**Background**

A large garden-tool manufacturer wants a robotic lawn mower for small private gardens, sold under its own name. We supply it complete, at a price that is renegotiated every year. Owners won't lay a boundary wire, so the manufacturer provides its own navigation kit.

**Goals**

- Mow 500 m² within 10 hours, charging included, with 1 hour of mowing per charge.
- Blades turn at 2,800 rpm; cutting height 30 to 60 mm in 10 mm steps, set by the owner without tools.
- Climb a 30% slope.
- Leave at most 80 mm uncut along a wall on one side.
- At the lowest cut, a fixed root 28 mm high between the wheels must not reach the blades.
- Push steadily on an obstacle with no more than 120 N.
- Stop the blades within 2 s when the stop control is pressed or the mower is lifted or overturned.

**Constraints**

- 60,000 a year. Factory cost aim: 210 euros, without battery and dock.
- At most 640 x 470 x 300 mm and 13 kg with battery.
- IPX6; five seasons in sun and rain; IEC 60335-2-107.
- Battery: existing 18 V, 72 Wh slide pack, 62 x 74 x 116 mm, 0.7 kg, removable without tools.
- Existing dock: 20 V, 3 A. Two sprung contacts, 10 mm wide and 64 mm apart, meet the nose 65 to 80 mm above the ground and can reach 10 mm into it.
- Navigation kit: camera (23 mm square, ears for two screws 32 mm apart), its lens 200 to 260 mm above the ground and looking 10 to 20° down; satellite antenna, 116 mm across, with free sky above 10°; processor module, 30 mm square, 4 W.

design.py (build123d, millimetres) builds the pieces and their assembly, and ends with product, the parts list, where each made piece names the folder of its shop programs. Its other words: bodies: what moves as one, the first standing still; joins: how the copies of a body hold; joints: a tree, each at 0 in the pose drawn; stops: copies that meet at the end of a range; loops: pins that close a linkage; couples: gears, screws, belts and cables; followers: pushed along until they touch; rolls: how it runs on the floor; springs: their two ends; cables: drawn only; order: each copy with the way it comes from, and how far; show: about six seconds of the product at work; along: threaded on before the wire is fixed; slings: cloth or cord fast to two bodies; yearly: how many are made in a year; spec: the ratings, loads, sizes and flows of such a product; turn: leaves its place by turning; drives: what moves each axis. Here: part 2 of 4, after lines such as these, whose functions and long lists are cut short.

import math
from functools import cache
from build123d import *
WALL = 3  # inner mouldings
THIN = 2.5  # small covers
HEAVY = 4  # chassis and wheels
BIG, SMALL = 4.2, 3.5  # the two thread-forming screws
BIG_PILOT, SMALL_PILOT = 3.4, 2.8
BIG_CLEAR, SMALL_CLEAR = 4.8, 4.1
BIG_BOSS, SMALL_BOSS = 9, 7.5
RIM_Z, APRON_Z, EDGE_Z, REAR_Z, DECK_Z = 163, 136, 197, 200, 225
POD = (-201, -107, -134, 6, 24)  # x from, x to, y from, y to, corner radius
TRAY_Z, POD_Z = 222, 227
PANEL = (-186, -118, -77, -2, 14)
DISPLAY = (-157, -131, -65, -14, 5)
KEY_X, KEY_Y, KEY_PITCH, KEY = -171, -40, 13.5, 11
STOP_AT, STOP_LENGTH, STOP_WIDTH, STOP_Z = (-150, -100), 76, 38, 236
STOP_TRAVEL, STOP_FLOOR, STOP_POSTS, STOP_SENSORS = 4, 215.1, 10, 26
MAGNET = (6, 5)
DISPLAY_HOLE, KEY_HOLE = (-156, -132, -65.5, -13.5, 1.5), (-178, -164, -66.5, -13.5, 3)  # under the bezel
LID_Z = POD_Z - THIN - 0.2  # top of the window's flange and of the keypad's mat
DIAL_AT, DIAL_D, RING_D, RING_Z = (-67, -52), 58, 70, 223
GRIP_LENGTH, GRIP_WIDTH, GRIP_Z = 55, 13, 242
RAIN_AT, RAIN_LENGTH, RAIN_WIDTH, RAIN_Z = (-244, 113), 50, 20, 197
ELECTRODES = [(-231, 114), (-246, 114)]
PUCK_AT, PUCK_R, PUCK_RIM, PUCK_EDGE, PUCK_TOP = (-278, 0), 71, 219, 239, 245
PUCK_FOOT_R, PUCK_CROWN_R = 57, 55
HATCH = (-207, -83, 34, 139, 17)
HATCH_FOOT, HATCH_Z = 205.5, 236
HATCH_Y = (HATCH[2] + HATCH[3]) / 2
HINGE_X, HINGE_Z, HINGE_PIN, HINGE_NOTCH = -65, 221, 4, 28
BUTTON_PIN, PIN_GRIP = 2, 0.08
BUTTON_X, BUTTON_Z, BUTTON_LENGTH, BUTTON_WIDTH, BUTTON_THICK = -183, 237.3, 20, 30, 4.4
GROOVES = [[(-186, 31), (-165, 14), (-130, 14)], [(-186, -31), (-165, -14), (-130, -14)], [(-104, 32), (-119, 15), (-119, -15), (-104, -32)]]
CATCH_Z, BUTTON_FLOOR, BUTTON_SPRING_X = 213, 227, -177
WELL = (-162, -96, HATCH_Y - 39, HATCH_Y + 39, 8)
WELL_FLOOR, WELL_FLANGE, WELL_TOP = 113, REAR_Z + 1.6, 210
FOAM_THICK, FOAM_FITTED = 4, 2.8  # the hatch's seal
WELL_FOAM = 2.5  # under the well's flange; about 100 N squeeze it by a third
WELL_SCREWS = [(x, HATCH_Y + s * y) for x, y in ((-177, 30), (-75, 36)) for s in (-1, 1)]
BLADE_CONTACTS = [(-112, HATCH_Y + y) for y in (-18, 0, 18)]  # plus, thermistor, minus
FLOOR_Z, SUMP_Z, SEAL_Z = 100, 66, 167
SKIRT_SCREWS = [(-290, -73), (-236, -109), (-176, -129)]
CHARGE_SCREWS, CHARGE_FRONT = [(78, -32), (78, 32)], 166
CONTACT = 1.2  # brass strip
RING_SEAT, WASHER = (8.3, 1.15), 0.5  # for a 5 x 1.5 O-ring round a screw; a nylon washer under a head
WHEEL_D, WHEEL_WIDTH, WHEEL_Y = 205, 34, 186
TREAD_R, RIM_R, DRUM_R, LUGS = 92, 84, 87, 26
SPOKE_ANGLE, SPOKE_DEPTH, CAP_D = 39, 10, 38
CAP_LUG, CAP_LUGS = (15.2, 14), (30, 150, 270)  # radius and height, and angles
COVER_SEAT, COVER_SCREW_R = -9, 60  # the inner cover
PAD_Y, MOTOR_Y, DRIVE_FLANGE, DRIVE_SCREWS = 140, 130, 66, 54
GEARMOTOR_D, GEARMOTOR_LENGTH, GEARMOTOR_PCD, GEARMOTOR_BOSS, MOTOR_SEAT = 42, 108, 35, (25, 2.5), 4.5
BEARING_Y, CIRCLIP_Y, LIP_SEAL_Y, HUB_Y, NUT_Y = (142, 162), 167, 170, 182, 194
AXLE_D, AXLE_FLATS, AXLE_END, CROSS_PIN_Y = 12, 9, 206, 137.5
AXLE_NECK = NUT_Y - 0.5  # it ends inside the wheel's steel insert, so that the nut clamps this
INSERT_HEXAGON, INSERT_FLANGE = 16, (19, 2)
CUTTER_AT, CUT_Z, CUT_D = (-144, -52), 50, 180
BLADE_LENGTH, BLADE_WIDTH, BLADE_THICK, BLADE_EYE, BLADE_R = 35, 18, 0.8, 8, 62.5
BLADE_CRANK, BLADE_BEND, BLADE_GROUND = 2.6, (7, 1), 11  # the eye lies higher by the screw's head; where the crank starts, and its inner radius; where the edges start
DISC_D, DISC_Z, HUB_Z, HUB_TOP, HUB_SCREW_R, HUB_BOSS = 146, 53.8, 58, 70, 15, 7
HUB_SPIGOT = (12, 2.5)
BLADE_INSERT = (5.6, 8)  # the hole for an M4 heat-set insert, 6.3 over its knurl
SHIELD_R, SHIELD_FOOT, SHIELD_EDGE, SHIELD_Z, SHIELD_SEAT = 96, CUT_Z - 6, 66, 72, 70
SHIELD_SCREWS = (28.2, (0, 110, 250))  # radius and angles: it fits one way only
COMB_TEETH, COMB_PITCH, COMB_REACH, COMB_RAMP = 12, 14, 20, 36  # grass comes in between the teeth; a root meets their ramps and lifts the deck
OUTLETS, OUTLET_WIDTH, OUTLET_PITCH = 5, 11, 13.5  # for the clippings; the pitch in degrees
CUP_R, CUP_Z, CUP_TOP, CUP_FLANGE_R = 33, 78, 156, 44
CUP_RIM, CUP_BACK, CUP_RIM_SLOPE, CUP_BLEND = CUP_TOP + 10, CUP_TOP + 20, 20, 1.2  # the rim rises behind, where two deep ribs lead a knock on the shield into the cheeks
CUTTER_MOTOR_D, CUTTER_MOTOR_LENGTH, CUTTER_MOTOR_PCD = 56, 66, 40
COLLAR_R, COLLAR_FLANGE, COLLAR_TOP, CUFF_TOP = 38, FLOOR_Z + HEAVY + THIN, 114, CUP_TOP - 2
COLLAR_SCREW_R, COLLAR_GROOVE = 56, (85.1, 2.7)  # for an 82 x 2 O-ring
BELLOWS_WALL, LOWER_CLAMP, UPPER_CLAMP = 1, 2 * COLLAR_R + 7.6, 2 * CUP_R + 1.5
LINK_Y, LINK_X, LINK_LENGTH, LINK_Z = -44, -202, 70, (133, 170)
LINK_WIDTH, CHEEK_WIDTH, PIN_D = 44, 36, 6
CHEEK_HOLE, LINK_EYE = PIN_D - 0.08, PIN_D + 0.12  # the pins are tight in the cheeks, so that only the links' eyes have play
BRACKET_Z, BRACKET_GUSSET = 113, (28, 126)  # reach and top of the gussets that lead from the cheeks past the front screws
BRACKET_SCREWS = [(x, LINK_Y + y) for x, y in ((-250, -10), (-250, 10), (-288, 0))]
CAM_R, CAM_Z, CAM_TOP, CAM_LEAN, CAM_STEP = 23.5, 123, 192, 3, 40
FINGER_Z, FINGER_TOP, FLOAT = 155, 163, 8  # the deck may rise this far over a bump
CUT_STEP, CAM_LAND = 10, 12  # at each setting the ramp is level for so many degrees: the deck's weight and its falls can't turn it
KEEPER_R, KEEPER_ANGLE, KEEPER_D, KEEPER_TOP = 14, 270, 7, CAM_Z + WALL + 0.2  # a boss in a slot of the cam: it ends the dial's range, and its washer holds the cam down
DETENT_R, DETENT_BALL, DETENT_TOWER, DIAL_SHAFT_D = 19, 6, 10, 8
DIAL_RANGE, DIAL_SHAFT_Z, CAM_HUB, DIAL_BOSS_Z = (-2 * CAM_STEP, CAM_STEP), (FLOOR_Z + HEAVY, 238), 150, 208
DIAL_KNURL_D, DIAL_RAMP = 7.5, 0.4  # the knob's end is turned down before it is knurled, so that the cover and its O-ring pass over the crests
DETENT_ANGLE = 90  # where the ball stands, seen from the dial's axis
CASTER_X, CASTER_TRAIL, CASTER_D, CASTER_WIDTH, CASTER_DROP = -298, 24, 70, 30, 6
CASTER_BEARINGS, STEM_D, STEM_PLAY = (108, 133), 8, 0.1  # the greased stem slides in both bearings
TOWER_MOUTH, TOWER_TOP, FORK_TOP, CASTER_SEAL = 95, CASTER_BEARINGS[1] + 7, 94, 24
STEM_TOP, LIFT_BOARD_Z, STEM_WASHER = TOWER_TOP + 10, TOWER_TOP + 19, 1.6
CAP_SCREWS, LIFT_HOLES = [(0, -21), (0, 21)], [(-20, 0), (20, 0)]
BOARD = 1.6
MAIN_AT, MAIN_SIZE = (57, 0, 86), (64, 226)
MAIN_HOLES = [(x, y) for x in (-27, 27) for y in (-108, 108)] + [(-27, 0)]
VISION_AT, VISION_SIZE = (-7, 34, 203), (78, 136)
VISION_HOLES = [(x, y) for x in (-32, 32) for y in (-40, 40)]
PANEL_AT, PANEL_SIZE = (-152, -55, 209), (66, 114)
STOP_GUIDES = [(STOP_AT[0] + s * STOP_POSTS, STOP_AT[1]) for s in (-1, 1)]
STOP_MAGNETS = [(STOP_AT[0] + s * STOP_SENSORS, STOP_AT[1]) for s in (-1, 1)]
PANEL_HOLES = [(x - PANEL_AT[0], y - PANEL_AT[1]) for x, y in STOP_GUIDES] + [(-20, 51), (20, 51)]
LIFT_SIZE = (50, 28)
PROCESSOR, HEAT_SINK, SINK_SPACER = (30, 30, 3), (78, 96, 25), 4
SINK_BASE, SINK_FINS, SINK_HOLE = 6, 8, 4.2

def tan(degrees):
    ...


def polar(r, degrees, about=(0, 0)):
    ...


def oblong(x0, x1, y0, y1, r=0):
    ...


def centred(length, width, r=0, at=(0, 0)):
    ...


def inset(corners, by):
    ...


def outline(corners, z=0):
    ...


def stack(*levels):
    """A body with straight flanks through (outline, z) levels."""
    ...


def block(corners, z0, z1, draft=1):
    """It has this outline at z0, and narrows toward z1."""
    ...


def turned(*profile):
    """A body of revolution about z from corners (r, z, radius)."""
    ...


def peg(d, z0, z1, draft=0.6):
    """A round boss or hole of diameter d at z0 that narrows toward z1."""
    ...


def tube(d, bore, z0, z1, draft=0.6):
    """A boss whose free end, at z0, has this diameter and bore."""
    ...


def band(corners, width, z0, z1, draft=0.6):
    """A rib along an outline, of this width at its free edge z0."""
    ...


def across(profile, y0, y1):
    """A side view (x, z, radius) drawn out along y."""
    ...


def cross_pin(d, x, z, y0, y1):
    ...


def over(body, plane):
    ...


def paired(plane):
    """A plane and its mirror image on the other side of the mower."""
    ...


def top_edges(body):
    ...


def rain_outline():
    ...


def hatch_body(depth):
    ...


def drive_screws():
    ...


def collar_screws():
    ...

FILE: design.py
def make_antenna_dome():
    outside = [(0, PUCK_RIM - 10), (PUCK_R + 0.5, PUCK_RIM - 10), (PUCK_R - 1, PUCK_EDGE + 1, 3), (PUCK_CROWN_R, PUCK_TOP, 10), (0, PUCK_TOP)]
    room = [(0, PUCK_RIM - 11), *inset(outside, THIN)[1:4], (0, PUCK_TOP - THIN)]
    with BuildPart() as dome:
        add(turned(*outside))
        add(turned(*room), mode=Mode.SUBTRACT)
        split(bisect_by=Plane.XY.offset(PUCK_RIM))
    return dome.part


def make_rain_plate():
    top = REAR_Z + 0.8
    with BuildPart() as plate:
        add(block(rain_outline(), RAIN_Z, top, 3))
        add(block(inset(rain_outline(), 4), top - 1, top + 1, -15), mode=Mode.SUBTRACT)  # gathers the drops
        with Locations(*ELECTRODES):
            add(peg(3.2, RAIN_Z - 1, top, 0), mode=Mode.SUBTRACT)
    return plate.part


ELECTRODE = [(0, -12), (1.2, -12), (1.54, -11.4), (1.54, 0), (2.8, 0, 0.2), (2.8, 1.5, 0.5), (0, 1.5)]


def make_electrode():
    with BuildPart() as pin:
        add(turned(*ELECTRODE))
    return pin.part


# Control pod
def key_places():
    return [(KEY_X, KEY_Y + (k - 1.5) * KEY_PITCH) for k in range(4)]


def stop_outline(more=0):
    return inset(centred(STOP_LENGTH, STOP_WIDTH, 17, STOP_AT), -more)


def make_bezel():
    x0, x1, y0, y1, r = POD
    top = oblong(x0 + 4, x1 - 2, y0 + 10, y1 - 2, r - 4)
    with BuildPart() as bezel:
        add(stack((oblong(*POD), TRAY_Z), (inset(oblong(*POD), 0.1), TRAY_Z + 1.5), (top, POD_Z)))
        add(block(inset(top, 0.5), TRAY_Z - 1, POD_Z - THIN, 10), mode=Mode.SUBTRACT)
        add(band(oblong(*PANEL), 2.4, POD_Z - 0.9, POD_Z + 1, 8), mode=Mode.SUBTRACT)  # the panel's border
        add(block(stop_outline(0.4), POD_Z - THIN - 0.5, POD_Z + 0.5, -2), mode=Mode.SUBTRACT)
        add(block(oblong(*DISPLAY), POD_Z - THIN - 0.5, POD_Z + 0.5, -1), mode=Mode.SUBTRACT)
        with Locations(*key_places()):
            add(block(centred(KEY + 0.5, KEY + 0.5, 2.2), POD_Z - THIN - 0.5, POD_Z + 0.5, -1), mode=Mode.SUBTRACT)
    return bezel.part


def make_display_window():
    x0, x1, y0, y1, _ = DISPLAY_HOLE
    with BuildPart() as window:
        add(block(oblong(x0 - 3.5, x1 + 4, y0 - 4, y1 + 4, 4), TRAY_Z, LID_Z, 2))  # bonded to the cover all round
        add(block(inset(oblong(*DISPLAY), 0.1), LID_Z - 0.5, POD_Z, 1))
        add(block(inset(oblong(*DISPLAY), 1.5), TRAY_Z - 1, LID_Z, 2), mode=Mode.SUBTRACT)
    return window.part


def make_keypad():
    with BuildPart() as keypad:
        add(block(inset(oblong(*KEY_HOLE), -4.2), TRAY_Z, LID_Z, 2))  # bonded to the cover all round
        add(block(inset(oblong(*KEY_HOLE), -1), TRAY_Z - 1, LID_Z - 1, 2), mode=Mode.SUBTRACT)
        with Locations(*key_places()):
            add(block(centred(KEY, KEY, 2), LID_Z - 0.5, POD_Z + 0.3, 2))
            add(peg(4, LID_Z - 0.5, PANEL_AT[2] + BOARD + 5.5, 2))  # presses the switch
    return keypad.part


def make_stop_cap():
    flange, room, foot = POD_Z - THIN, STOP_Z - THIN, STOP_FLOOR + STOP_TRAVEL
    seat = foot + 0.2 + MAGNET[1]
    with BuildPart() as cap:
        add(block(stop_outline(), flange - 2, STOP_Z, 2))
        fillet(top_edges(cap.part), 4)
        add(block(stop_outline(2), flange - 2, flange, 2))
        add(block(stop_outline(-THIN), flange - 3, room - 1.5, 2), mode=Mode.SUBTRACT)
        add(block(stop_outline(-THIN - 0.5), room - 1.6, room, 40), mode=Mode.SUBTRACT)
        with Locations(*STOP_GUIDES):  # spigots for the springs
            add(tube(10.4, 7.7, room - 5, room, 0.5))
        with Locations(*STOP_MAGNETS):  # a foot at each end holds a magnet: pressed at either end, the cap rocks and one of them trips
            add(turned((3.08, foot), (4.5, foot), (4.65, room), (2.2, room), (2.3, seat), (3.03, seat)))
    return cap.part


def make_dial():
    foot, top = RING_Z + 0.2, RING_Z + 6
    grip = centred(GRIP_WIDTH + 2, GRIP_LENGTH + 1, GRIP_WIDTH / 2)
    with BuildPart() as dial:
        add(turned((0, foot), (DIAL_D / 2, foot), (DIAL_D / 2 - 0.2, top - 1, 1.5), (8, top), (0, top)))
        add(block(grip, top - 2, GRIP_Z, 4))
        fillet(top_edges(dial.part), 2.5)
        add(peg(DIAL_D - 2 * THIN, foot - 1, top - 1 - THIN, 2), mode=Mode.SUBTRACT)
        add(block(inset(grip, THIN), foot - 0.5, GRIP_Z - THIN, 3.5), mode=Mode.SUBTRACT)
        add(peg(12.4, GRIP_Z - THIN + 0.3, foot, 0.5))  # hub
        add(flatted(DIAL_KNURL_D + 0.16, foot, DIAL_SHAFT_Z[1], 0.5), mode=Mode.SUBTRACT)  # pressed onto the shaft's knurled and flatted end
        add(flatted(DIAL_KNURL_D + 1, foot, foot + 1.2, 30), mode=Mode.SUBTRACT)
        add(block([(0, 4 - GRIP_LENGTH / 2), (2.4, 9 - GRIP_LENGTH / 2), (-2.4, 9 - GRIP_LENGTH / 2)], GRIP_Z - 0.6, GRIP_Z + 1, -10), mode=Mode.SUBTRACT)  # pointer
    return dial.part


def flatted(d, z0, z1, draft=0):
    """A shaft or its hole with a flat, 1 deep, toward +x."""
    return peg(d, z0, z1, draft) & block(oblong(-d, d / 2 - 1, -d, d), z0, z1, draft)


def settings():
    return range(DIAL_RANGE[0], DIAL_RANGE[1] + 1, CAM_STEP)


def make_scale_ring():
    with BuildPart() as ring:
        add(turned((DIAL_D / 2 + 0.4, 0), (RING_D / 2, 0), (RING_D / 2 - 0.2, 2), (RING_D / 2 - 1, 2.6), (DIAL_D / 2 + 0.5, 2.6)))
        with Locations(*[Rot(0, 0, 270 + angle) for angle in settings()]):
            add(block(oblong(DIAL_D / 2 + 1.3, RING_D / 2 - 1.6, -0.6, 0.6), 2.1, 3, -10), mode=Mode.SUBTRACT)
    return ring.part


# Battery hatch
def collar_line():
    return inset(oblong(*WELL), -WALL / 2)


def make_hatch():
    with BuildPart() as hatch:
        add(hatch_body(0))
        add(hatch_body(THIN), mode=Mode.SUBTRACT)
        add(across([(HATCH[1] + 0.5, 200), (-40, 200), (-40, HINGE_Z - 7), (HATCH[1] + 8, HINGE_Z - 7), (HATCH[1] + 0.5, HATCH_FOOT)], 0, 160), mode=Mode.SUBTRACT)
        add(band(collar_line(), 1.6, WELL_TOP + FOAM_FITTED, HATCH_Z, 0.5) & hatch_body(THIN / 2))  # presses the seal
        for side in (-1, 1):  # bearings of the hinge pin
            add(block(centred(9, 5, 0, (HINGE_X, HATCH_Y + side * (HINGE_NOTCH / 2 + 3.6))), HINGE_Z - 5, HATCH_Z, -0.6) & hatch_body(THIN / 2))
        for side in (-1, 1):  # ears for the button's pin
            add(block(centred(8, 4, 1, (BUTTON_X, HATCH_Y + side * (BUTTON_WIDTH / 2 + 2.8))), HATCH_Z - 1, BUTTON_Z + 2.6, 3))
        add(cross_pin(BUTTON_PIN - PIN_GRIP, BUTTON_X, BUTTON_Z, 0, 160), mode=Mode.SUBTRACT)
        add(cross_pin(HINGE_PIN + 0.2, HINGE_X, HINGE_Z, 0, 160), mode=Mode.SUBTRACT)
        add(block(oblong(BUTTON_X - 6.4, BUTTON_X - 0.4, HATCH_Y - 6.5, HATCH_Y + 6.5), BUTTON_FLOOR - THIN - 0.5, BUTTON_FLOOR + 0.5, -1), mode=Mode.SUBTRACT)
        with Locations((BUTTON_SPRING_X, HATCH_Y)):
            add(peg(3.6, BUTTON_FLOOR - 1, BUTTON_FLOOR + 3, 3))
        for line in GROOVES:
            with BuildSketch(Plane.XY.offset(HATCH_Z - 1)):
                with BuildLine():
                    FilletPolyline(*[(x, HATCH_Y + y) for x, y in line], radius=6)
                    offset(amount=1.5)
                make_face()
            extrude(amount=2, taper=-10, mode=Mode.SUBTRACT)
    return hatch.part


def make_hatch_button():
    """Built about its pin, which runs along z; y points up."""
    half, low = BUTTON_THICK / 2, CATCH_Z - BUTTON_Z
    hook = [(-3.5, 0), (-3.5, low - 4), (-1.5, low - 4), (1.8, low - 0.8), (1.8, low), (-0.5, low), (-0.5, 0)]
    face = centred(BUTTON_LENGTH, BUTTON_THICK, 1.6)
    with BuildPart() as button:
        for end in (-1, 1):
            add(block(face, 0, end * BUTTON_WIDTH / 2, 0.6))
        add(across(centred(BUTTON_LENGTH + 0.2, BUTTON_WIDTH, 6), -5, 5), mode=Mode.INTERSECT)
        for end in (-1, 1):
            add(block(hook, 0, end * 6, 0.6))
        with Locations(Plane.XZ * Pos(BUTTON_SPRING_X - BUTTON_X, 0)):
            add(peg(3.4, half - 1, half + 1.6, 3))  # seats the spring
        for end in (-1, 1):
            add(peg(BUTTON_PIN + 0.15, 0, end * BUTTON_WIDTH, -0.5), mode=Mode.SUBTRACT)
    return button.part


def make_battery_well():
    x0, x1, y0, y1, r = WELL
    room, top = oblong(*WELL), WELL_FLANGE + WALL
    lug = [(HINGE_X - 8, WELL_FLANGE), (HINGE_X + 7.5, WELL_FLANGE), (HINGE_X + 6, HINGE_Z + 6, 5), (HINGE_X - 6, HINGE_Z + 6, 5)]
    lug_half = HINGE_NOTCH / 2 - 0.3
    post = BUTTON_X + 2.4
    catch = [(post, WELL_FLANGE), (post + 4, WELL_FLANGE), (post + 3, CATCH_Z + 4), (post - 0.5, CATCH_Z + 4), (BUTTON_X - 0.3, CATCH_Z + 1.2), (BUTTON_X - 0.3, CATCH_Z + 0.8), (BUTTON_X + 0.7, CATCH_Z + 0.1), (post - 0.15, CATCH_Z + 0.1)]
    with BuildPart() as well:
        add(block(oblong(BUTTON_X, HINGE_X + 9, y0 - 9, y1 + 9, 8), WELL_FLANGE, top, 2))
        add(block(oblong(BUTTON_X - 5, post, HATCH_Y - 9, HATCH_Y + 9), WELL_FLANGE - 1, top + 1, -1), mode=Mode.SUBTRACT)
        add(block(inset(room, -WALL), WELL_FLANGE, WELL_FLOOR - WALL, 0.6))
        add(block(inset(room, -WALL - 0.1), top, WELL_TOP, 0.6))
        add(across(lug, 0, 160) & block(oblong(-90, -40, HATCH_Y - lug_half, HATCH_Y + lug_half), WELL_FLANGE, 235, 0.6))
        add(block(centred(8.6, 2 * lug_half - 7, 1, (HINGE_X - 0.1, HATCH_Y)), WELL_FLANGE - 1, HINGE_Z + 3.3, 2), mode=Mode.SUBTRACT)
        add(across(catch, 0, 160) & block(oblong(-200, -160, HATCH_Y - 8, HATCH_Y + 8), WELL_FLANGE, 230, 0.6))
        add(block(room, WELL_TOP + 0.01, WELL_FLOOR, 0.6), mode=Mode.SUBTRACT)
        for y in (-26, 26):  # the pack's rails
            add(block(oblong(x1 - 5.6, x1 + 1, HATCH_Y + y - 1.8, HATCH_Y + y + 1.8), WELL_FLOOR - 1, WELL_FLOOR + 70, 0.5) & block(inset(room, -1), WELL_TOP, WELL_FLOOR - 2, 0.6))
        add(cross_pin(HINGE_PIN - PIN_GRIP, HINGE_X, HINGE_Z, 0, 160), mode=Mode.SUBTRACT)
        with Locations(*WELL_SCREWS):
            add(peg(SMALL_BOSS, WELL_FLANGE + 1, REAR_Z, 2))
            add(peg(SMALL_CLEAR, REAR_Z - 0.5, top + 0.5, -1), mode=Mode.SUBTRACT)
        with Locations(*BLADE_CONTACTS):
            add(block(centred(6.2, CONTACT), WELL_FLOOR + 1, WELL_FLOOR - WALL - 1, 0), mode=Mode.SUBTRACT)
    return well.part


def flat_ring(corners, width, thick):
    with BuildPart() as ring:
        with BuildSketch():
            add(Face(outline(inset(corners, -width / 2)), [outline(inset(corners, width / 2))]))
        extrude(amount=thick)
    return ring.part


def make_hatch_seal():
    return flat_ring(collar_line(), 4, FOAM_THICK)


def make_well_gasket():
    return flat_ring(inset(oblong(*WELL), -WALL - 2.5), 5, WELL_FOAM)


WIRE_EYE = ((0, -8.5), 2)


def battery_contact_outline():
    """Its barbs catch under the well's floor."""
    right = [(2.6, -12, 1), (3.4, -WALL - 0.6, 0), (3.4, -WALL - 0.1, 0), (3.1, -WALL - 0.1, 0), (3.1, 0, 0), (6.5, 0, 0.6), (6.5, 2.5, 0.6), (4.5, 2.5, 0.6), (4.5, 18, 2.5)]
    return right + [(-x, y, r) for x, y, r in reversed(right)]


def make_battery_contact():
    with BuildPart() as blade:
        with BuildSketch():
            add(Face(outline(battery_contact_outline())))
            with Locations(WIRE_EYE[0]):
                Circle(WIRE_EYE[1] / 2, mode=Mode.SUBTRACT)
        extrude(amount=CONTACT)
    return blade.part


CHARGE_WIDTH, CHARGE_TAIL, CHARGE_REACH, CHARGE_RISE, CHARGE_BEND = 14, -8, 100.3, 22, 1.5  # from its rear stud
CHARGE_HOLES = [((0, 0), 4), ((CHARGE_FRONT - CHARGE_SCREWS[0][0], 0), BIG_CLEAR)]  # for the M4 clinch stud, and for the screw


def make_charge_contact():
    t, far = CONTACT, CHARGE_REACH
    profile = [(CHARGE_TAIL, 0), (far + t, 0, CHARGE_BEND + t), (far + t, CHARGE_RISE), (far, CHARGE_RISE), (far, t, CHARGE_BEND), (CHARGE_TAIL, t)]
    with BuildPart() as strip:
        add(across(profile, -CHARGE_WIDTH / 2, CHARGE_WIDTH / 2))
        for at, d in CHARGE_HOLES:
            with Locations(at):
                Cylinder(d / 2, 4 * t, mode=Mode.SUBTRACT)
    return strip.part


# Wheels; z runs outward from the wheel's middle
def two_flats(d, across_flats, z0, z1, draft=0):
    return peg(d, z0, z1, draft) & block(centred(2 * d, across_flats), z0, z1, draft)


def lug_windows():
    """Under each of the three lugs that hold the hub cap."""
    return [Rot(0, 0, angle) * block(oblong(12.2, 16.8, -3.8, 3.8), 3, CAP_LUG[1], 3.3) for angle in CAP_LUGS]


def hub_insert_body(more=0):
    (flange, thick), hub = INSERT_FLANGE, HUB_Y - WHEEL_Y
    with BuildPart() as body:
        with BuildSketch(Plane.XY.offset(hub)):
            RegularPolygon(INSERT_HEXAGON / 2, 6, major_radius=False)
            fillet(vertices(), 1)
        extrude(amount=NUT_Y - HUB_Y + more)
        add(peg(flange, hub, hub + thick, 0))
    return body.part


def axle_hole(z0, z1):
    return two_flats(AXLE_D + 0.06, AXLE_FLATS + 0.06, z0, z1)


def make_hub_insert():
    """The rim is moulded round it: steel takes the axle's flats and the nut's clamp, and its hexagon drives the plastic."""
    with BuildPart() as insert:
        add(hub_insert_body())
        add(axle_hole(-WHEEL_WIDTH / 2, WHEEL_WIDTH / 2), mode=Mode.SUBTRACT)
    return insert.part


@cache
def make_rim():
    face, web = WHEEL_WIDTH / 2, WHEEL_WIDTH / 2 - SPOKE_DEPTH
    seat, hub, recess = NUT_Y - WHEEL_Y, HUB_Y - WHEEL_Y, CAP_D / 2 - 3
    narrow = [(26.5, -8, 2), (77, -6.2, 2), (77, 6.2, 2), (26.5, 8, 2)]
    wide = [(26.5, -9, 2), (31, -19, 2), (75, -19, 3), (78, 0, 70), (75, 19, 3), (31, 19, 2), (26.5, 9, 2)]
    wedge = [(33, 11.8, 1.5), (77, 10.2, 3), (72, 31, 70), (57, 53.5, 3)]
    back = [(0, -face - 1), (DRUM_R - HEAVY + 0.2, -face - 1), (DRUM_R - HEAVY - 0.3, face - 5.5), (RIM_R - 2.3, face - 2.8), (RIM_R - HEAVY - 0.3, face - 2.8), (RIM_R - HEAVY - 0.5, web - HEAVY), (23.6, web - HEAVY),
            (23.2, face), (recess + 3.2, face), (recess + 2.8, seat - HEAVY), (12, seat - HEAVY), (11.9, hub), (0, hub)]
    with BuildPart() as room:  # behind the web
        add(turned(*back))
        with PolarLocations(0, 3):
            for side in (-1, 1):  # cores the spokes' roots
                add(block(centred(13, 3.4, 1, (23, 12.9 * side)), web - HEAVY - 0.5, face - 0.8, 1.5))
        with PolarLocations(0, 6):  # ribs from the hub to the drum
            add(across([(8, hub + 1), (30, -2), (DRUM_R, -2), (DRUM_R, face + 1), (8, face + 1)], -2, 2) & block(oblong(0, 100, -1.1, 1.1), hub - 1, face + 2, -0.6), mode=Mode.SUBTRACT)
    with BuildPart() as rim:
        add(turned((0, -face), (DRUM_R, -face), (DRUM_R - 0.5, face - 3), (RIM_R, face - 3), (RIM_R - 0.1, face, 0.8), (24, face + 3), (0, face + 3)))
        for corners, start in ((narrow, 0), (wide, 60), (wedge, 0), ([(x, -y, r) for x, y, r in reversed(wedge)], 0)):
            with PolarLocations(0, 3, start):
                add(block(inset(corners, -0.3), face + 4, web, 1.5), mode=Mode.SUBTRACT)
        add(turned((0, seat), (recess, seat), (recess + 0.1, face + 2.4), (recess + 0.7, face + 3), (0, face + 3)), mode=Mode.SUBTRACT)
        add(room.part, mode=Mode.SUBTRACT)
        x, z = CAP_LUG
        with Locations(*[Rot(0, 0, angle) for angle in CAP_LUGS]):
            add(across([(x, z), (recess + 1, z), (recess + 1, z + 3), (recess, z + 3), (x + 0.05, z + 1)], -2.8, 2.8))
        add(lug_windows(), mode=Mode.SUBTRACT)
        with PolarLocations(COVER_SCREW_R, 3, 30):
            add(peg(SMALL_BOSS, COVER_SEAT, web - 1, -0.6))
            add(peg(SMALL_PILOT, COVER_SEAT, web - HEAVY), mode=Mode.SUBTRACT)
        add(hub_insert_body(), mode=Mode.SUBTRACT)
    return rim.part


def make_wheel_cover():  # keeps grass out of the ribs
    r, back, lip = DRUM_R - HEAVY - 0.6, COVER_SEAT - WALL, -WHEEL_WIDTH / 2
    with BuildPart() as cover:
        add(turned((17, COVER_SEAT), (17.2, lip), (19.4, lip), (19.6, back), (r - 2.6, back), (r - 2.4, lip), (r - 0.2, lip), (r, COVER_SEAT)))
        with PolarLocations(COVER_SCREW_R, 3, 30):
            add(peg(SMALL_CLEAR, COVER_SEAT + 0.5, back - 0.5, -1), mode=Mode.SUBTRACT)
    return cover.part


def make_tyre():
    half, tip = WHEEL_WIDTH / 2, WHEEL_D / 2
    lug = [(TREAD_R - 3, -5.5, 0), (tip, -1.4, 0.8), (tip, 1.4, 0.8), (TREAD_R - 3, 5.5, 0)]
    with BuildPart() as tyre:
        add(turned((DRUM_R, -half), (TREAD_R, -half, 2), (TREAD_R + 1.5, 0), (TREAD_R, half, 2), (RIM_R, half), (RIM_R, half - 3), (DRUM_R - 0.5, half - 3)))
        for end, start in ((half, 0), (-half, 180 / LUGS)):
            with PolarLocations(0, LUGS, start - 90 - SPOKE_ANGLE):
                add(block(lug, 0, end, 0.6))
    return tyre.part


def make_hub_cap():
    face, r, (lug, ledge) = WHEEL_WIDTH / 2 + 3, CAP_D / 2, CAP_LUG
    skirt = [(lug - 1.9, face + 1), (lug - 1.7, ledge - 2.4), (lug - 0.4, ledge - 2.4), (lug + 0.4, ledge - 0.7), (lug + 0.4, ledge - 0.3), (lug - 0.1, ledge), (lug - 0.04, face)]  # its bead snaps behind the lugs
    with BuildPart() as cap:
        add(turned((0, face + 1), *skirt, (r, face), (r - 0.3, face + 2.6, 1.5), (r - 4, face + 3.5), (0, face + 3.5)))
    return cap.part


# Drives; z is the distance from the mower's middle
def make_drive_housing():
    inner, outer = BEARING_Y
    nose, seat, pilot = LIP_SEAL_Y + 8, MOTOR_Y + MOTOR_SEAT, GEARMOTOR_BOSS[0] / 2 + 0.05
    bore = [(0, MOTOR_Y), (pilot + 0.05, MOTOR_Y), (pilot, MOTOR_Y + 2.7), (10.7, MOTOR_Y + 2.8), (10.6, inner - 0.5), (10.51, inner), (10.46, inner + 5), (9.35, inner + 5), (9.55, outer), (10.46, outer), (10.51, outer + 5),
            (10.65, CIRCLIP_Y + 0.5), (10.7, LIP_SEAL_Y), (10.91, LIP_SEAL_Y), (11, nose - 0.8), (11.3, nose), (0, nose)]
    with BuildPart() as housing:
        add(block(centred(DRIVE_FLANGE, DRIVE_FLANGE, 6), PAD_Y, PAD_Y + 4, 0.6))
        add(turned((0, MOTOR_Y), (24.3, MOTOR_Y), (24.85, MOTOR_Y + 1), (25, PAD_Y + 1), (0, PAD_Y + 1)))
        add(turned((13.4, seat), (21.9, seat), (22.1, PAD_Y + 5), (13.2, PAD_Y + 5)), mode=Mode.SUBTRACT)
        add(peg(26.8, seat, nose, 0.5))
        with PolarLocations(0, 4):
            add(across([(12, seat - 1), (23.5, seat - 1), (23.5, PAD_Y + 3), (31, PAD_Y + 3), (31, PAD_Y + 5), (12, outer + 4)], -2, 2) & block(oblong(0, 40, -1.6, 1.6), seat - 2, nose, 0.6))
        add(turned((25, PAD_Y - 1), (27.9, PAD_Y - 1), (27.8, PAD_Y + 1.5), (25, PAD_Y + 1.5)), mode=Mode.SUBTRACT)  # for the O-ring
        add(turned(*bore), mode=Mode.SUBTRACT)
        with PolarLocations(GEARMOTOR_PCD / 2, 4, 45):
            add(peg(4.4, MOTOR_Y - 0.5, seat + 0.5, -1), mode=Mode.SUBTRACT)
        with Locations(*drive_screws()):
            add(peg(BIG_CLEAR, PAD_Y - 0.5, PAD_Y + 4.5, -1), mode=Mode.SUBTRACT)
    return housing.part


AXLE_HEAD, AXLE_BORE, AXLE_GROOVE, AXLE_THREAD = (18, MOTOR_Y + 3), (8, MOTOR_Y + 22), (11.5, 1.1), 8
AXLE_SHOULDER = (14.6, 0.6)  # it meets the inner ring only


def make_axle():
    (head, start), (shoulder, step), r, neck, seat = AXLE_HEAD, AXLE_SHOULDER, AXLE_D / 2, AXLE_NECK, BEARING_Y[0]
    with BuildPart() as axle:
        add(turned((0, start), (head / 2 - 0.5, start), (head / 2, start + 0.5), (head / 2, seat - step), (shoulder / 2, seat - step), (shoulder / 2, seat), (r, seat),
                   (r, CIRCLIP_Y), (AXLE_GROOVE[0] / 2, CIRCLIP_Y), (AXLE_GROOVE[0] / 2, CIRCLIP_Y + AXLE_GROOVE[1]), (r, CIRCLIP_Y + AXLE_GROOVE[1]),
                   (r, neck - 0.5), (r - 0.5, neck), (AXLE_THREAD / 2, neck), (AXLE_THREAD / 2, AXLE_END - 1), (AXLE_THREAD / 2 - 1, AXLE_END), (0, AXLE_END)))
        add(peg(AXLE_BORE[0], start, AXLE_BORE[1], 0), mode=Mode.SUBTRACT)
        with Locations(*[(0, side * (AXLE_FLATS / 2 + 2), HUB_Y + 15) for side in (-1, 1)]):
            Box(AXLE_D, 4, 30, mode=Mode.SUBTRACT)
        add(cross_pin(SPRING_PIN_D, 0, CROSS_PIN_Y, -head, head), mode=Mode.SUBTRACT)  # an ISO 8752 pin goes through the axle and the motor's shaft
    return axle.part


# Cutter deck; built about the spindle
def cheeks(x, z0, z1, parting, draft_way):
    """Two side plates that take the links' pins, joined by a wall on the side away from the links."""
    plan = centred(16, CHEEK_WIDTH - 0.3, 1.5, (x, 0))
    room = centred(16, CHEEK_WIDTH - 7.5, 1, (x + 3.2 * draft_way, 0))
    ends = [z for z in (z0, z1) if z != parting]
    return [block(plan, parting, z, 0.5) - block(room, parting, z, -0.5) for z in ends]


def shield_screws():
    r, angles = SHIELD_SCREWS
    return [polar(r, angle) for angle in angles]


def make_cutter_cup():
    x, y, floor = LINK_X - CUTTER_AT[0], LINK_Y - CUTTER_AT[1], CUP_Z + WALL
    reach = DIAL_AT[0] - CUTTER_AT[0] - CAM_R + 6.5
    finger = [(-2, CUP_TOP + 1), (-2, FINGER_Z - 2, 1.98), (2, FINGER_Z - 2, 1.98), (2, CUP_TOP + 1), (1.85, FINGER_TOP), (-1.85, FINGER_TOP)]
    with BuildPart() as cup:
        add(peg(2 * CUP_R, CUP_TOP, CUP_Z, 0.5))
        add(peg(UPPER_CLAMP, CUP_TOP, CUFF_TOP, 0.5))  # the clamp closes on this shoulder, which limits the cuff's squeeze
        add(peg(2 * CUP_FLANGE_R, CUP_TOP, CUP_TOP + WALL, 0.6) & block(oblong(-50, 50, -50, CUP_R + 1.5), CUP_TOP, CUP_TOP + WALL))  # cut back over the clamp's ear, for the pincers
        add(peg(2 * CUP_R, CUP_TOP, CUP_BACK, 1))
        with Locations((0, y)):
            add(block(oblong(x + 6, -25, 0.15 - CHEEK_WIDTH / 2, CHEEK_WIDTH / 2 - 0.15), CUP_TOP, CUP_TOP + WALL, 0.5))
            add(cheeks(x, LINK_Z[0] - 7, LINK_Z[1] + 7, CUP_TOP, -1))
            with Locations((0, 3 - CHEEK_WIDTH / 2), (0, CHEEK_WIDTH / 2 - 3)):
                add(block(oblong(x + 7, -15, -WALL / 2, WALL / 2), CUP_TOP + 1, CUP_BACK, 0.5))
        rim = cup.faces().filter_by(GeomType.CONE).filter_by_position(Axis.Z, CUP_TOP + WALL, CUP_BACK).filter_by_position(Axis.X, x + 12, CUP_R + 1)
        fillet(rim.edges().filter_by_position(Axis.Z, CUP_TOP + WALL, CUP_BACK - WALL).filter_by(GeomType.LINE, reverse=True), CUP_BLEND)  # its foot, and the ribs' roots
        add(across([(-15, CUP_BACK), (-15 + (CUP_BACK - CUP_RIM) / tan(CUP_RIM_SLOPE), CUP_RIM), (40, CUP_RIM), (40, CUP_BACK + 1), (-15, CUP_BACK + 1)], -40, 40), mode=Mode.SUBTRACT)
        add(Solid.extrude(Plane.YZ.offset(CUP_R - 2) * Face(outline(finger)), (reach - CUP_R + 4, 0, 0)) & (tube(2 * reach - 0.3, 2 * CUP_R + 10, CUP_TOP - 8, CUP_TOP, 1) + peg(2 * reach, CUP_TOP, 180, 1)))
        add(peg(2 * (CUP_R - WALL) + 0.4, CUP_BACK + 1, floor, 0.5), mode=Mode.SUBTRACT)
        add(peg(27, CUP_Z + 1, CUP_Z - 6, 1))
        add(turned((0, CUP_Z - 6), (11.3, CUP_Z - 6), (11, CUP_Z - 5.2), (11, floor), (0, floor)), mode=Mode.SUBTRACT)  # lip seal and the motor's pilot
        with PolarLocations(CUTTER_MOTOR_PCD / 2, 4, 45):
            add(peg(4.4, CUP_Z - 0.5, floor + 0.5, -1), mode=Mode.SUBTRACT)
            add(peg(RING_SEAT[0], floor, floor - RING_SEAT[1], 2), mode=Mode.SUBTRACT)
        with Locations(*shield_screws()):
            add(peg(SMALL_BOSS, CUP_Z + 1, SHIELD_SEAT, 1))
            add(peg(SMALL_PILOT, SHIELD_SEAT, CUP_Z + 0.5), mode=Mode.SUBTRACT)
        for z in LINK_Z:
            add(cross_pin(CHEEK_HOLE, x, z, y - 30, y + 30), mode=Mode.SUBTRACT)
    return cup.part

def make_link_bracket():
    """Built about the pins' middle."""
    x = LINK_X - LINK_LENGTH
    with BuildPart() as bracket:
        add(block(oblong(-23, 29, 0.15 - CHEEK_WIDTH / 2, CHEEK_WIDTH / 2 - 0.15, 1.5), BRACKET_Z, BRACKET_Z + WALL, 0.5))
        add(cheeks(0, BRACKET_Z, LINK_Z[1] + 7, BRACKET_Z, 1))
        (reach, top), foot = BRACKET_GUSSET, BRACKET_Z + WALL - 0.5
        with Locations((0, 2 - CHEEK_WIDTH / 2), (0, CHEEK_WIDTH / 2 - 2)):
            add(across([(6, foot), (reach, foot), (6, top)], -3, 3) & block(oblong(0, 2 * reach, -1.3, 1.3), BRACKET_Z, top + 1, 0.5))
        with Locations(*[(sx - x, sy - LINK_Y) for sx, sy in BRACKET_SCREWS]):
            add(peg(SMALL_CLEAR, BRACKET_Z - 0.5, BRACKET_Z + WALL + 0.5, -1), mode=Mode.SUBTRACT)
        for z in LINK_Z:
            add(cross_pin(CHEEK_HOLE, 0, z, -30, 30), mode=Mode.SUBTRACT)
    return bracket.part


def make_link():
    """Two arms and the web between them, from the fixed pin toward the deck."""
    arm = centred(LINK_LENGTH + 13, 13, 6.4, (LINK_LENGTH / 2, 0))
    with BuildPart() as link:
        for end in (-7, 7):
            add(block(oblong(-10, LINK_LENGTH + 10, -LINK_WIDTH / 2, LINK_WIDTH / 2), 0, end, 0.6) & across(arm, -30, 30))
        for end in (-8, 8):
            add(block(oblong(-15, LINK_LENGTH + 15, -CHEEK_WIDTH / 2 - 0.1, CHEEK_WIDTH / 2 + 0.1), 0, end, -0.6), mode=Mode.SUBTRACT)
        for end in (-1.5, 1.5):
            add(block(oblong(17, LINK_LENGTH - 17, -CHEEK_WIDTH / 2 - 2, CHEEK_WIDTH / 2 + 2), 0, end, 3))
        for x in (0, LINK_LENGTH):
            add(cross_pin(LINK_EYE, x, 0, -30, 30), mode=Mode.SUBTRACT)
    return link.part


PIN_GROOVE, PIN_LENGTH, PIN_HEAD = (5, LINK_WIDTH + 0.4, 0.8), LINK_WIDTH + 3.5, (10, 2)


def pin_profile():
    (d, z, wide), r = PIN_GROOVE, PIN_D / 2 - 0.02
    return [(0, -PIN_LENGTH), (r - 0.5, -PIN_LENGTH), (r, 0.5 - PIN_LENGTH), (r, -z - wide), (d / 2, -z - wide), (d / 2, -z), (r, -z), (r, 0), (PIN_HEAD[0] / 2, 0, 0.2), (PIN_HEAD[0] / 2, PIN_HEAD[1], 0.5), (0, PIN_HEAD[1])]


def make_pivot_pin():
    with BuildPart() as pin:
        add(turned(*pin_profile()))
    return pin.part


def land_height(setting):
    """The deck's round finger rests here when the dial stands at this angle; the land then lies at 180 degrees."""
    return FINGER_Z - 2 + CUT_STEP * setting / CAM_STEP


def drum(more, z=CAM_Z):
    return peg(2 * (CAM_R + more + (z - CAM_Z) * tan(CAM_LEAN)), z, CAM_TOP, -CAM_LEAN)


def under_track(stations, ruled):
    """A sector of all that lies under a track through stations (the dial's angle, height); its ends have draft."""
    with BuildPart() as sector:
        for k, (angle, z) in enumerate(stations):
            with BuildSketch(Plane(Rot(0, 0, 180 - angle) * Pos(CAM_R + 1.5, 0, z) * Rot(91 - 2 * k / (len(stations) - 1), 0, 0))):
                Rectangle(13, 70, align=(Align.CENTER, Align.MAX))
        loft(ruled=ruled)
    return sector.part


def stairs():
    """Four level lands, and the ramps between them in three parts each."""
    (first, last), ramp = DIAL_RANGE, CAM_STEP - CAM_LAND
    flights = [(setting + CAM_LAND / 2 + ramp * k / 3, land_height(setting) + CUT_STEP * k / 3) for setting in settings()[:-1] for k in range(4)]
    return [(first - CAM_LAND, land_height(first)), *flights, (last + CAM_LAND, land_height(last))]


def make_height_cam():
    floor, (first, last) = CAM_Z + WALL, DIAL_RANGE
    window = [(angle, land_height(angle) + FINGER_TOP - FINGER_Z + FLOAT + 3.5) for angle in range(first - 10, last + 11, 10)]
    with BuildPart() as cam:
        add(drum(THIN))
        add(drum(0, floor), mode=Mode.SUBTRACT)
        add(under_track(window, False) - drum(0), mode=Mode.SUBTRACT)  # for the finger
        add(under_track(stairs(), True) & (drum(0, floor) - drum(-WALL, floor)))
        add(peg(14, CAM_Z + 1, CAM_HUB, 0.5))
        add(tube(18.4, 14.7, CAM_Z - 4, CAM_Z, 1))  # centres it on the chassis' post
        with BuildSketch(Plane.XY.offset(CAM_Z)):  # for the keeper's boss
            SlotArc(Edge.make_circle(KEEPER_R, start_angle=KEEPER_ANGLE - last + 1, end_angle=KEEPER_ANGLE - first - 1), KEEPER_D + 0.6)
        extrude(amount=WALL, mode=Mode.SUBTRACT)
        with Locations(*[polar(DETENT_R, DETENT_ANGLE - angle) for angle in settings()]):
            add(peg(4, CAM_Z, CAM_Z + 2, 20), mode=Mode.SUBTRACT)
        add(flatted(DIAL_SHAFT_D + 0.1, CAM_Z - 1, CAM_HUB + 1, -0.5), mode=Mode.SUBTRACT)
        add(flatted(DIAL_SHAFT_D + 1.6, CAM_HUB, CAM_HUB - 1.5, 25), mode=Mode.SUBTRACT)
    return cam.part


DIAL_FLATS, DIAL_GROOVE = (CAM_HUB + 0.3, RING_Z + 0.2), (6, DIAL_BOSS_Z - 0.9, 0.8)


def make_dial_shaft():
    (z0, z1), r, (d, z, wide) = DIAL_SHAFT_Z, DIAL_SHAFT_D / 2 - 0.02, DIAL_GROOVE
    end, step = DIAL_KNURL_D / 2, DIAL_FLATS[1]
    with BuildPart() as shaft:
        add(turned((0, z0), (r - 0.6, z0), (r, z0 + 0.6), (r, z), (d / 2, z), (d / 2, z + wide), (r, z + wide), (r, step), (end, step + DIAL_RAMP), (end, z1 - 0.6), (end - 0.6, z1), (0, z1)))
        for flat, low, high in ((r - 1, z0, DIAL_FLATS[0]), (end - 1, step, z1)):
            add(block(oblong(flat, 8, -8, 8), low, high, 0), mode=Mode.SUBTRACT)
    return shaft.part


def bellows_line():
    """The middle of its wall. The folds are deep, so that the deck's own weight shuts them."""
    low, high = COLLAR_R + 3.35, CUP_R + 0.3
    folds = [(48.5 if k % 2 == 0 else 36, COLLAR_TOP + 5 + 4.5 * k) for k in range(7)]
    return [(low, COLLAR_FLANGE), (low, COLLAR_TOP + 1.5), *folds, (high, CUP_TOP - 7.9), (high, CUFF_TOP)]


def make_bellows():
    with BuildPart() as bellows:
        with BuildSketch(Plane.XZ):
            with BuildLine():
                FilletPolyline(*bellows_line(), radius=0.9)
                offset(amount=BELLOWS_WALL / 2, kind=Kind.INTERSECTION)
            make_face()
            with Locations((0, (COLLAR_FLANGE + CUFF_TOP) / 2)):
                Rectangle(100, CUFF_TOP - COLLAR_FLANGE, mode=Mode.INTERSECT)
        revolve(axis=Axis.Z)
    return bellows.part


def make_bellows_collar():
    """It takes the lower cuff on the bench, and plugs into the floor on an O-ring."""
    r, floor = COLLAR_R + WALL, FLOOR_Z + HEAVY
    with BuildPart() as collar:
        add(turned((0, FLOOR_Z), (r - 0.4, FLOOR_Z), (r - 0.04, FLOOR_Z + 0.7), (r, floor), (r + 5.5, floor), (r + 5.4, COLLAR_FLANGE), (r, COLLAR_FLANGE), (r - 0.07, COLLAR_TOP - 0.5), (r - 0.5, COLLAR_TOP), (0, COLLAR_TOP)))
        with PolarLocations(0, 4, 45):
            add(block(oblong(r - 6, COLLAR_SCREW_R + 6, -6, 6, 5), floor, COLLAR_FLANGE, 2))
        with Locations(*collar_screws()):
            add(peg(SMALL_CLEAR + 0.3, floor - 0.5, COLLAR_FLANGE + 0.5, -1), mode=Mode.SUBTRACT)
        add(peg(2 * COLLAR_R, COLLAR_TOP, FLOOR_Z - 1, -1), mode=Mode.SUBTRACT)
    return collar.part


def shield_room():
    """The room under its roof."""
    r, dish = SHIELD_R - WALL, SHIELD_SEAT - THIN
    return turned((0, SHIELD_FOOT - 1), (r + 0.05, SHIELD_FOOT - 1), (r - 0.2, SHIELD_EDGE), (66, SHIELD_Z, 10), (43, SHIELD_Z), (35, dish), (0, dish))


def make_shield():
    """A roof over the disc. Its side walls reach 6 mm under the blades; ahead it is a comb, and behind it has slots."""
    r, top, edge, foot = SHIELD_R, SHIELD_Z + WALL, SHIELD_EDGE, SHIELD_FOOT
    rows = [COMB_PITCH * (k - (COMB_TEETH - 1) / 2) for k in range(COMB_TEETH)]
    with BuildPart() as shield:
        add(turned((0, foot), (r - 0.05, foot), (r + 0.2, edge), (r + 0.1, edge + 2.3), (66.5, top, 13), (42, top), (34, SHIELD_SEAT), (15.9, SHIELD_SEAT), (15.7, top), (0, top)))
        add(block(oblong(0, r + 5, rows[0], rows[-1]), edge, foot - 1, -0.6), mode=Mode.SUBTRACT)
        with PolarLocations(0, OUTLETS, 180 - OUTLET_PITCH * (OUTLETS - 1) / 2, OUTLET_PITCH * OUTLETS):
            add(block(centred(12, OUTLET_WIDTH, 0, (r - 1, 0)), edge, foot - 1, -0.6), mode=Mode.SUBTRACT)
        for y in rows:
            x = math.sqrt((r - WALL) ** 2 - y**2)
            nose = x + COMB_REACH
            tooth = [(x - 22, foot), (x + 4, foot), (nose, foot + (COMB_REACH - 4) * tan(COMB_RAMP)), (nose + 0.2, edge), (nose - 1, edge + 2), (x - 8, top - 0.5), (x - 22, top - 0.5), (x - 22.5, edge)]
            plan = oblong(0, 130, y - 1.6, y + 1.6)
            add(across(tooth, y - 3, y + 3) & stack((inset(plan, 0.25), foot - 1), (plan, edge), (inset(plan, 0.15), top)))
        add(shield_room(), mode=Mode.SUBTRACT)
        add(peg(27.4, SHIELD_SEAT - WALL, top + 1, -0.6), mode=Mode.SUBTRACT)  # centres on the cup; the hub runs in it, as a labyrinth
        with Locations(*shield_screws()):
            add(peg(SMALL_CLEAR + 0.3, SHIELD_SEAT - WALL, SHIELD_SEAT + 0.5, -1), mode=Mode.SUBTRACT)
        with PolarLocations(24, 3, 60):  # drains
            add(peg(5, SHIELD_SEAT - WALL, SHIELD_SEAT + 0.5, -1), mode=Mode.SUBTRACT)
        with Locations((SKIRT_SCREWS[-1][0] - CUTTER_AT[0], SKIRT_SCREWS[-1][1] - CUTTER_AT[1])):  # a driver reaches the skirt's screw through here
            add(peg(11, edge - 1, top + 1, -1), mode=Mode.SUBTRACT)
    return shield.part


def hub_screws():
    return [polar(HUB_SCREW_R, a) for a in (60, 180, 300)]


def hub_casting():
    with BuildPart() as hub:
        add(peg(2 * HUB_SCREW_R + 11, HUB_Z, HUB_Z + 3.5, 2))
        add(peg(15, HUB_Z + 1, HUB_TOP, 1.5))
        add(tube(25, 21, HUB_TOP, HUB_Z + 3.5, 1.5))  # runs inside the shield's ring, as a labyrinth
        with Locations(*hub_screws()):
            add(peg(8.6, HUB_Z + 1, HUB_Z + HUB_BOSS, 2))
        add(peg(HUB_SPIGOT[0], HUB_Z, HUB_Z - HUB_SPIGOT[1], 2))  # centres the disc, and is screwed against the spindle's end
        add(flatted(8.05, HUB_Z, HUB_TOP, -0.6), mode=Mode.SUBTRACT)
        add(peg(4.4, HUB_Z + 0.5, HUB_Z - HUB_SPIGOT[1] - 0.5, -2), mode=Mode.SUBTRACT)
    return hub.part


def make_disc_hub():
    with BuildPart() as hub:
        add(hub_casting())
        with Locations(*hub_screws()):
            add(peg(4, HUB_Z - 1, HUB_Z + HUB_BOSS, 0), mode=Mode.SUBTRACT)  # M4
    return hub.part


def make_cutting_disc():
    r, bore = DISC_D / 2, HUB_SPIGOT[0] / 2 + 0.05
    with BuildPart() as disc:
        add(turned((bore + 0.05, HUB_Z - WALL), (26, HUB_Z - WALL), (46, DISC_Z), (r, DISC_Z), (r - 0.2, DISC_Z + 7), (r - 2.6, DISC_Z + 7), (r - 2.8, DISC_Z + WALL), (46.3, DISC_Z + WALL), (26.3, HUB_Z), (bore, HUB_Z)))
        with PolarLocations(BLADE_R, 3):
            add(peg(12.4, DISC_Z + 1, DISC_Z + 9, 1))
            add(peg(BLADE_INSERT[0], DISC_Z - 1, DISC_Z + 10, 0), mode=Mode.SUBTRACT)
        with Locations(*hub_screws()):
            add(peg(4.4, HUB_Z - WALL - 0.5, HUB_Z + 0.5, -1), mode=Mode.SUBTRACT)
    return disc.part


BLADE_HOLE, BLADE_BEVEL = 6.3, 25


def blade_outline():
    return oblong(-BLADE_EYE, BLADE_LENGTH - BLADE_EYE, -BLADE_WIDTH / 2, BLADE_WIDTH / 2, 1)


def blade_side():
    """The cranked sheet, seen from the side; its edges lie on z = 0."""
    (x, r), high, t = BLADE_BEND, BLADE_CRANK, BLADE_THICK
    low, shift = x + high, t * tan(22.5)  # it slopes by 45 degrees
    return [(-20, high), (x, high, r), (low, 0, r + t), (40, 0), (40, t), (low + shift, t, r), (x + shift, high + t, r + t), (-20, high + t)]


def make_blade():
    with BuildPart() as blade:
        with BuildSketch():
            add(Face(outline(blade_outline())))
            Circle(BLADE_HOLE / 2, mode=Mode.SUBTRACT)
        extrude(amount=BLADE_CRANK + 2 * BLADE_THICK, both=True)
        add(across(blade_side(), -BLADE_WIDTH, BLADE_WIDTH), mode=Mode.INTERSECT)
        for plane in paired(Plane((0, BLADE_WIDTH / 2, 0), z_dir=(0, tan(BLADE_BEVEL), 1))):
            add(over(block(oblong(BLADE_GROUND, BLADE_LENGTH, -BLADE_WIDTH, BLADE_WIDTH), -1, 2, 0), plane), mode=Mode.SUBTRACT)
    return blade.part


BLADE_SCREW = {"head": (10.5, 2.6), "shoulder": (6, round(DISC_Z - CUT_Z - BLADE_CRANK, 1)), "thread": (4, 8), "key": (3, 1.8)}
BLADE_NECK = (3.1, 1.1)  # relief under the shoulder


def make_blade_screw():
    (head, high), (shoulder, long), (d, thread), (key, deep) = BLADE_SCREW.values()
    neck, relief = BLADE_NECK
    with BuildPart() as screw:
        add(turned((0, -long - thread), (d / 2, -long - thread), (d / 2, -long - relief), (neck / 2, -long - relief), (neck / 2, -long), (shoulder / 2, -long), (shoulder / 2, 0), (head / 2, 0, 0.2), (head / 2, high, 1), (0, high)))
        with BuildSketch(Plane.XY.offset(high)):
            RegularPolygon(key / 2, 6, major_radius=False)
        extrude(amount=-deep, mode=Mode.SUBTRACT)
    return screw.part


# Caster; built about its swivel
def make_caster_fork():
    crown, axle, collar = CASTER_D + 4, CASTER_D / 2, FORK_TOP
    leg = [(-CASTER_TRAIL - 7, axle - 8, 6), (-CASTER_TRAIL + 5, axle - 8, 6), (10, crown + 1), (-CASTER_TRAIL - 12, crown + 1)]
    with BuildPart() as fork:
        add(across(leg, -30, 30) & block(centred(100, LINK_WIDTH + 0.7), crown, axle - 10, 0.5))
        add(block(centred(120, CHEEK_WIDTH - 0.5), crown, axle - 11, -0.5), mode=Mode.SUBTRACT)
        add(block(oblong(-CASTER_TRAIL - 12, 11, -LINK_WIDTH / 2 - 0.35, LINK_WIDTH / 2 + 0.35, 1), crown, crown + 4, 2))
        add(peg(15.5, crown + 1, collar, 1))
        add(peg(STEM_COLLAR - 0.4, collar - 1, COLLAR_FOOT, 1))
        for angle, reach in ((180, 32), (90, 20), (270, 20)):
            add(Rot(0, 0, angle) * (across([(5, crown + 3), (reach, crown + 3), (reach - 1, crown + 5), (5, collar - 2)], -2, 2) & block(oblong(0, 40, -1.5, 1.5), crown, collar)))
        add(make_caster_stem(), mode=Mode.SUBTRACT)  # moulded round its knurled end
        add(cross_pin(PIN_D + 0.15, -CASTER_TRAIL, axle, -30, 30), mode=Mode.SUBTRACT)
    return fork.part


def make_caster_wheel():
    r, half, hub = CASTER_D / 2, CASTER_WIDTH / 2, CHEEK_WIDTH / 2 - 0.3
    upper = [(PIN_D / 2 + 0.1, 0), (PIN_D / 2 + 0.27, hub), (6.2, hub), (6.5, 1.7), (r - 4.2, 1.7), (r - 4, half), (r - 1.4, half, 1), (r - 0.15, half / 2, 40), (r, 0)]
    with BuildPart() as wheel:
        add(turned(*upper))
        with PolarLocations(0, 6):
            add(block(oblong(5.5, r - 3, -1, 1), 0, half - 3))
        mirror(about=Plane.XY)
    return wheel.part


STEM_Z, STEM_COLLAR, STEM_GROOVE = CASTER_D + 8, 12, (7, TOWER_TOP + CASTER_DROP, 1)
COLLAR_FOOT = CASTER_BEARINGS[0] - 9  # the seal's lip stays on the stem's collar as this drops
SPRING_SEAT, LIFT_ROOF = STEM_GROOVE[1] + 0.95 + STEM_WASHER, STEM_TOP + MAGNET[1] + 0.6


def stem_profile():
    r, collar, (d, z, wide) = (STEM_D - STEM_PLAY) / 2, CASTER_BEARINGS[0], STEM_GROOVE
    return [(0, STEM_Z), (r - 0.6, STEM_Z), (r, STEM_Z + 0.6), (r, COLLAR_FOOT), (STEM_COLLAR / 2, COLLAR_FOOT, 0.3), (STEM_COLLAR / 2, collar, 0.6), (r, collar), (r, z), (d / 2, z), (d / 2, z + wide), (r, z + wide),
            (r, STEM_TOP - 0.4), (r - 0.4, STEM_TOP), (0, STEM_TOP)]


def make_caster_stem():
    with BuildPart() as stem:
        add(turned(*stem_profile()))
    return stem.part


def make_lift_cap():
    roof = LIFT_ROOF
    with BuildPart() as cap:
        add(block([(28, 0, 5), (0, 31, 7), (-28, 0, 5), (0, -31, 7)], TOWER_TOP, TOWER_TOP + WALL, 2))
        add(peg(22, TOWER_TOP + 1, roof + 1.6, 1))
        add(peg(18, TOWER_TOP - 1, roof, 1), mode=Mode.SUBTRACT)
        add(turned((11.7, TOWER_TOP - 1), (13.9, TOWER_TOP - 1), (13.8, TOWER_TOP + RING_SEAT[1]), (11.8, TOWER_TOP + RING_SEAT[1])), mode=Mode.SUBTRACT)  # for the O-ring
        with Locations(*LIFT_HOLES):
            add(tube(SMALL_BOSS, SMALL_PILOT, LIFT_BOARD_Z, TOWER_TOP + WALL))
        with Locations(*CAP_SCREWS):
            add(peg(SMALL_CLEAR, TOWER_TOP - 0.5, TOWER_TOP + WALL + 0.5, -1), mode=Mode.SUBTRACT)
    return cap.part


# Boards
MAIN_HOLE = 4.5  # the long board lets the tub shrink and grow
BOARD_HOLE, BOARD_CORNER = 3.8, {"main": 4, "vision": 4, "panel": 9, "lift": 4}


def bare_board(size, holes, corner, hole=BOARD_HOLE):
    with BuildPart() as board:
        with BuildSketch():
            RectangleRounded(*size, corner)
            with Locations(*holes):
                Circle(hole / 2, mode=Mode.SUBTRACT)
        extrude(amount=BOARD)
    return board.part


def make_main_board():
    return bare_board(MAIN_SIZE, MAIN_HOLES, BOARD_CORNER["main"], MAIN_HOLE)


def make_vision_board():
    return bare_board(VISION_SIZE, VISION_HOLES, BOARD_CORNER["vision"])


def make_panel_board():
    return bare_board(PANEL_SIZE, PANEL_HOLES, BOARD_CORNER["panel"])


def make_lift_board():
    return bare_board(LIFT_SIZE, LIFT_HOLES, BOARD_CORNER["lift"])


def heat_sink_section():
    """Tapered fins, with a lane at each side for the screws."""
    width, _, high = HEAT_SINK
    fins = [7.2 * (k - (SINK_FINS - 1) / 2) for k in range(SINK_FINS)]
    return [(-width / 2, 0), (width / 2, 0), (width / 2, SINK_BASE)] + [p for x in reversed(fins) for p in ((x + 1.6, SINK_BASE), (x + 1, high), (x - 1, high), (x - 1.6, SINK_BASE))] + [(-width / 2, SINK_BASE)]


def make_heat_sink():
    with BuildPart() as sink:
        with BuildSketch(Plane.XZ):
            Polygon(*heat_sink_section(), align=None)
        extrude(amount=HEAT_SINK[1] / 2, both=True)
        with Locations(*VISION_HOLES):
            Cylinder(SINK_HOLE / 2, 3 * SINK_BASE, mode=Mode.SUBTRACT)
    return sink.part


# Springs: wire, outer diameter, active coils, free length, fitted length
STOP_SPRING = (0.8, 13, 4, 25, STOP_Z - THIN - STOP_FLOOR)
BUTTON_SPRING = (0.5, 5, 5, 11, BUTTON_Z - BUTTON_THICK / 2 - BUTTON_FLOOR)
BALL_Z = CAM_Z - math.sqrt((DETENT_BALL / 2) ** 2 - 2**2)
DETENT_SPRING = (0.8, 5.6, 10, 19, round(BALL_Z - 2.24 - FLOOR_Z - HEAVY, 2))
CASTER_SPRING = (0.7, 11.8, 5, 26.5, round(LIFT_ROOF - SPRING_SEAT, 2))  # 6 to 4 N: it pushes the stem out whichever way up the mower lies, and the tail pushes it in, also nose down on a slope of 30%


def make_spring(sizes):
    wire, outer, _, _, fitted = sizes
    with BuildPart() as spring:
        with BuildSketch():
            Circle(outer / 2)
            Circle(outer / 2 - wire, mode=Mode.SUBTRACT)
        extrude(amount=fitted)
    return spring.part


# Bought parts, to their catalogue sizes
def ring(bore, outside, z0, z1):
    with BuildPart() as part:
        with BuildSketch(Plane.XY.offset(z0)):
            Circle(outside / 2)
            if bore:
                Circle(bore / 2, mode=Mode.SUBTRACT)
        extrude(amount=z1 - z0)
    return part.part


def make_tapping_screw(d, length):
    head, high = {BIG: (8, 3.4), SMALL: (6.6, 2.9)}[d]
    with BuildPart() as screw:
        add(turned((0, -length), (0.1 * d, -length), (d / 2, 0.8 * d - length), (d / 2, 0), (head / 2, 0), (head / 2, high, 0.45 * high), (0, high)))
        with BuildSketch(Plane.XY.offset(high)):
            Rectangle(0.55 * head, 0.12 * head)
            Rectangle(0.12 * head, 0.55 * head)
        extrude(amount=-0.6 * high, mode=Mode.SUBTRACT)
    return screw.part


def make_cap_screw(length):  # ISO 4762, M4
    with BuildPart() as screw:
        add(turned((0, -length), (1.55, -length), (2, 0.5 - length), (2, 0), (3.5, 0), (3.5, 4, 0.4), (0, 4)))
        with BuildSketch(Plane.XY.offset(4)):
            RegularPolygon(1.5, 6, major_radius=False)
        extrude(amount=-2.2, mode=Mode.SUBTRACT)
    return screw.part


SPRING_PIN_D = 3  # nominal diameter: that of the drilled hole
SPRING_PIN_L = 16  # length
SPRING_PIN_WALL = 0.6  # wall thickness
SPRING_PIN_CHAMFER = 0.6  # length of the tapered ends
SPRING_PIN_SLOT = 0.36  # slot width, fitted


def make_spring_pin_pin():
    with BuildPart() as pin:
        with Locations((0, 0, -SPRING_PIN_L / 2)):
            Cylinder(SPRING_PIN_D / 2, SPRING_PIN_L)
            chamfer(pin.edges().filter_by(GeomType.CIRCLE), SPRING_PIN_CHAMFER, 0.5 * SPRING_PIN_WALL)
            Cylinder(SPRING_PIN_D / 2 - SPRING_PIN_WALL, SPRING_PIN_L, mode=Mode.SUBTRACT)
        with Locations((0, -SPRING_PIN_D / 2, -SPRING_PIN_L / 2)):
            Box(SPRING_PIN_SLOT, SPRING_PIN_D, SPRING_PIN_L, mode=Mode.SUBTRACT)
    return pin.part


def make_lock_nut(d, flats, hexagon, high):  # ISO 10511
    with BuildPart() as nut:
        with BuildSketch():
            RegularPolygon(flats / 2, 6, major_radius=False)
        extrude(amount=hexagon)
        add(peg(0.94 * flats, hexagon, high, 15))
        Cylinder(d / 2, 3 * high, mode=Mode.SUBTRACT)
    return nut.part


def make_nut():  # ISO 4032, M4
    with BuildPart() as nut:
        with BuildSketch():
            RegularPolygon(3.5, 6, major_radius=False)
            Circle(2, mode=Mode.SUBTRACT)
        extrude(amount=3.2)
    return nut.part


def make_e_clip(groove, outside, thick):  # DIN 6799; it opens toward +x
    with BuildPart() as clip:
        with BuildSketch():
            Circle(outside / 2)
            Circle(groove / 2, mode=Mode.SUBTRACT)
            Polygon((0, -0.42 * groove), (outside, -0.7 * groove), (outside, 0.7 * groove), (0, 0.42 * groove), align=None, mode=Mode.SUBTRACT)
        extrude(amount=thick)
    return clip.part


def make_circlip():  # DIN 471, 12 x 1
    inner = AXLE_GROOVE[0] / 2
    with BuildPart() as clip:
        with BuildSketch():
            with Locations((0, 0.36)):
                Circle(inner + 1.44)
            with Locations((0, -0.6 * inner)):
                Rectangle(10.1, inner + 3.3, align=(Align.CENTER, Align.MAX))
            Circle(inner + 3.3, mode=Mode.INTERSECT)
            Circle(inner, mode=Mode.SUBTRACT)
            Rectangle(3.3, 3 * inner, align=(Align.CENTER, Align.MAX), mode=Mode.SUBTRACT)
            with Locations((-3.35, -6.5), (3.35, -6.5)):
                Circle(0.85, mode=Mode.SUBTRACT)
        extrude(amount=1)
    return clip.part
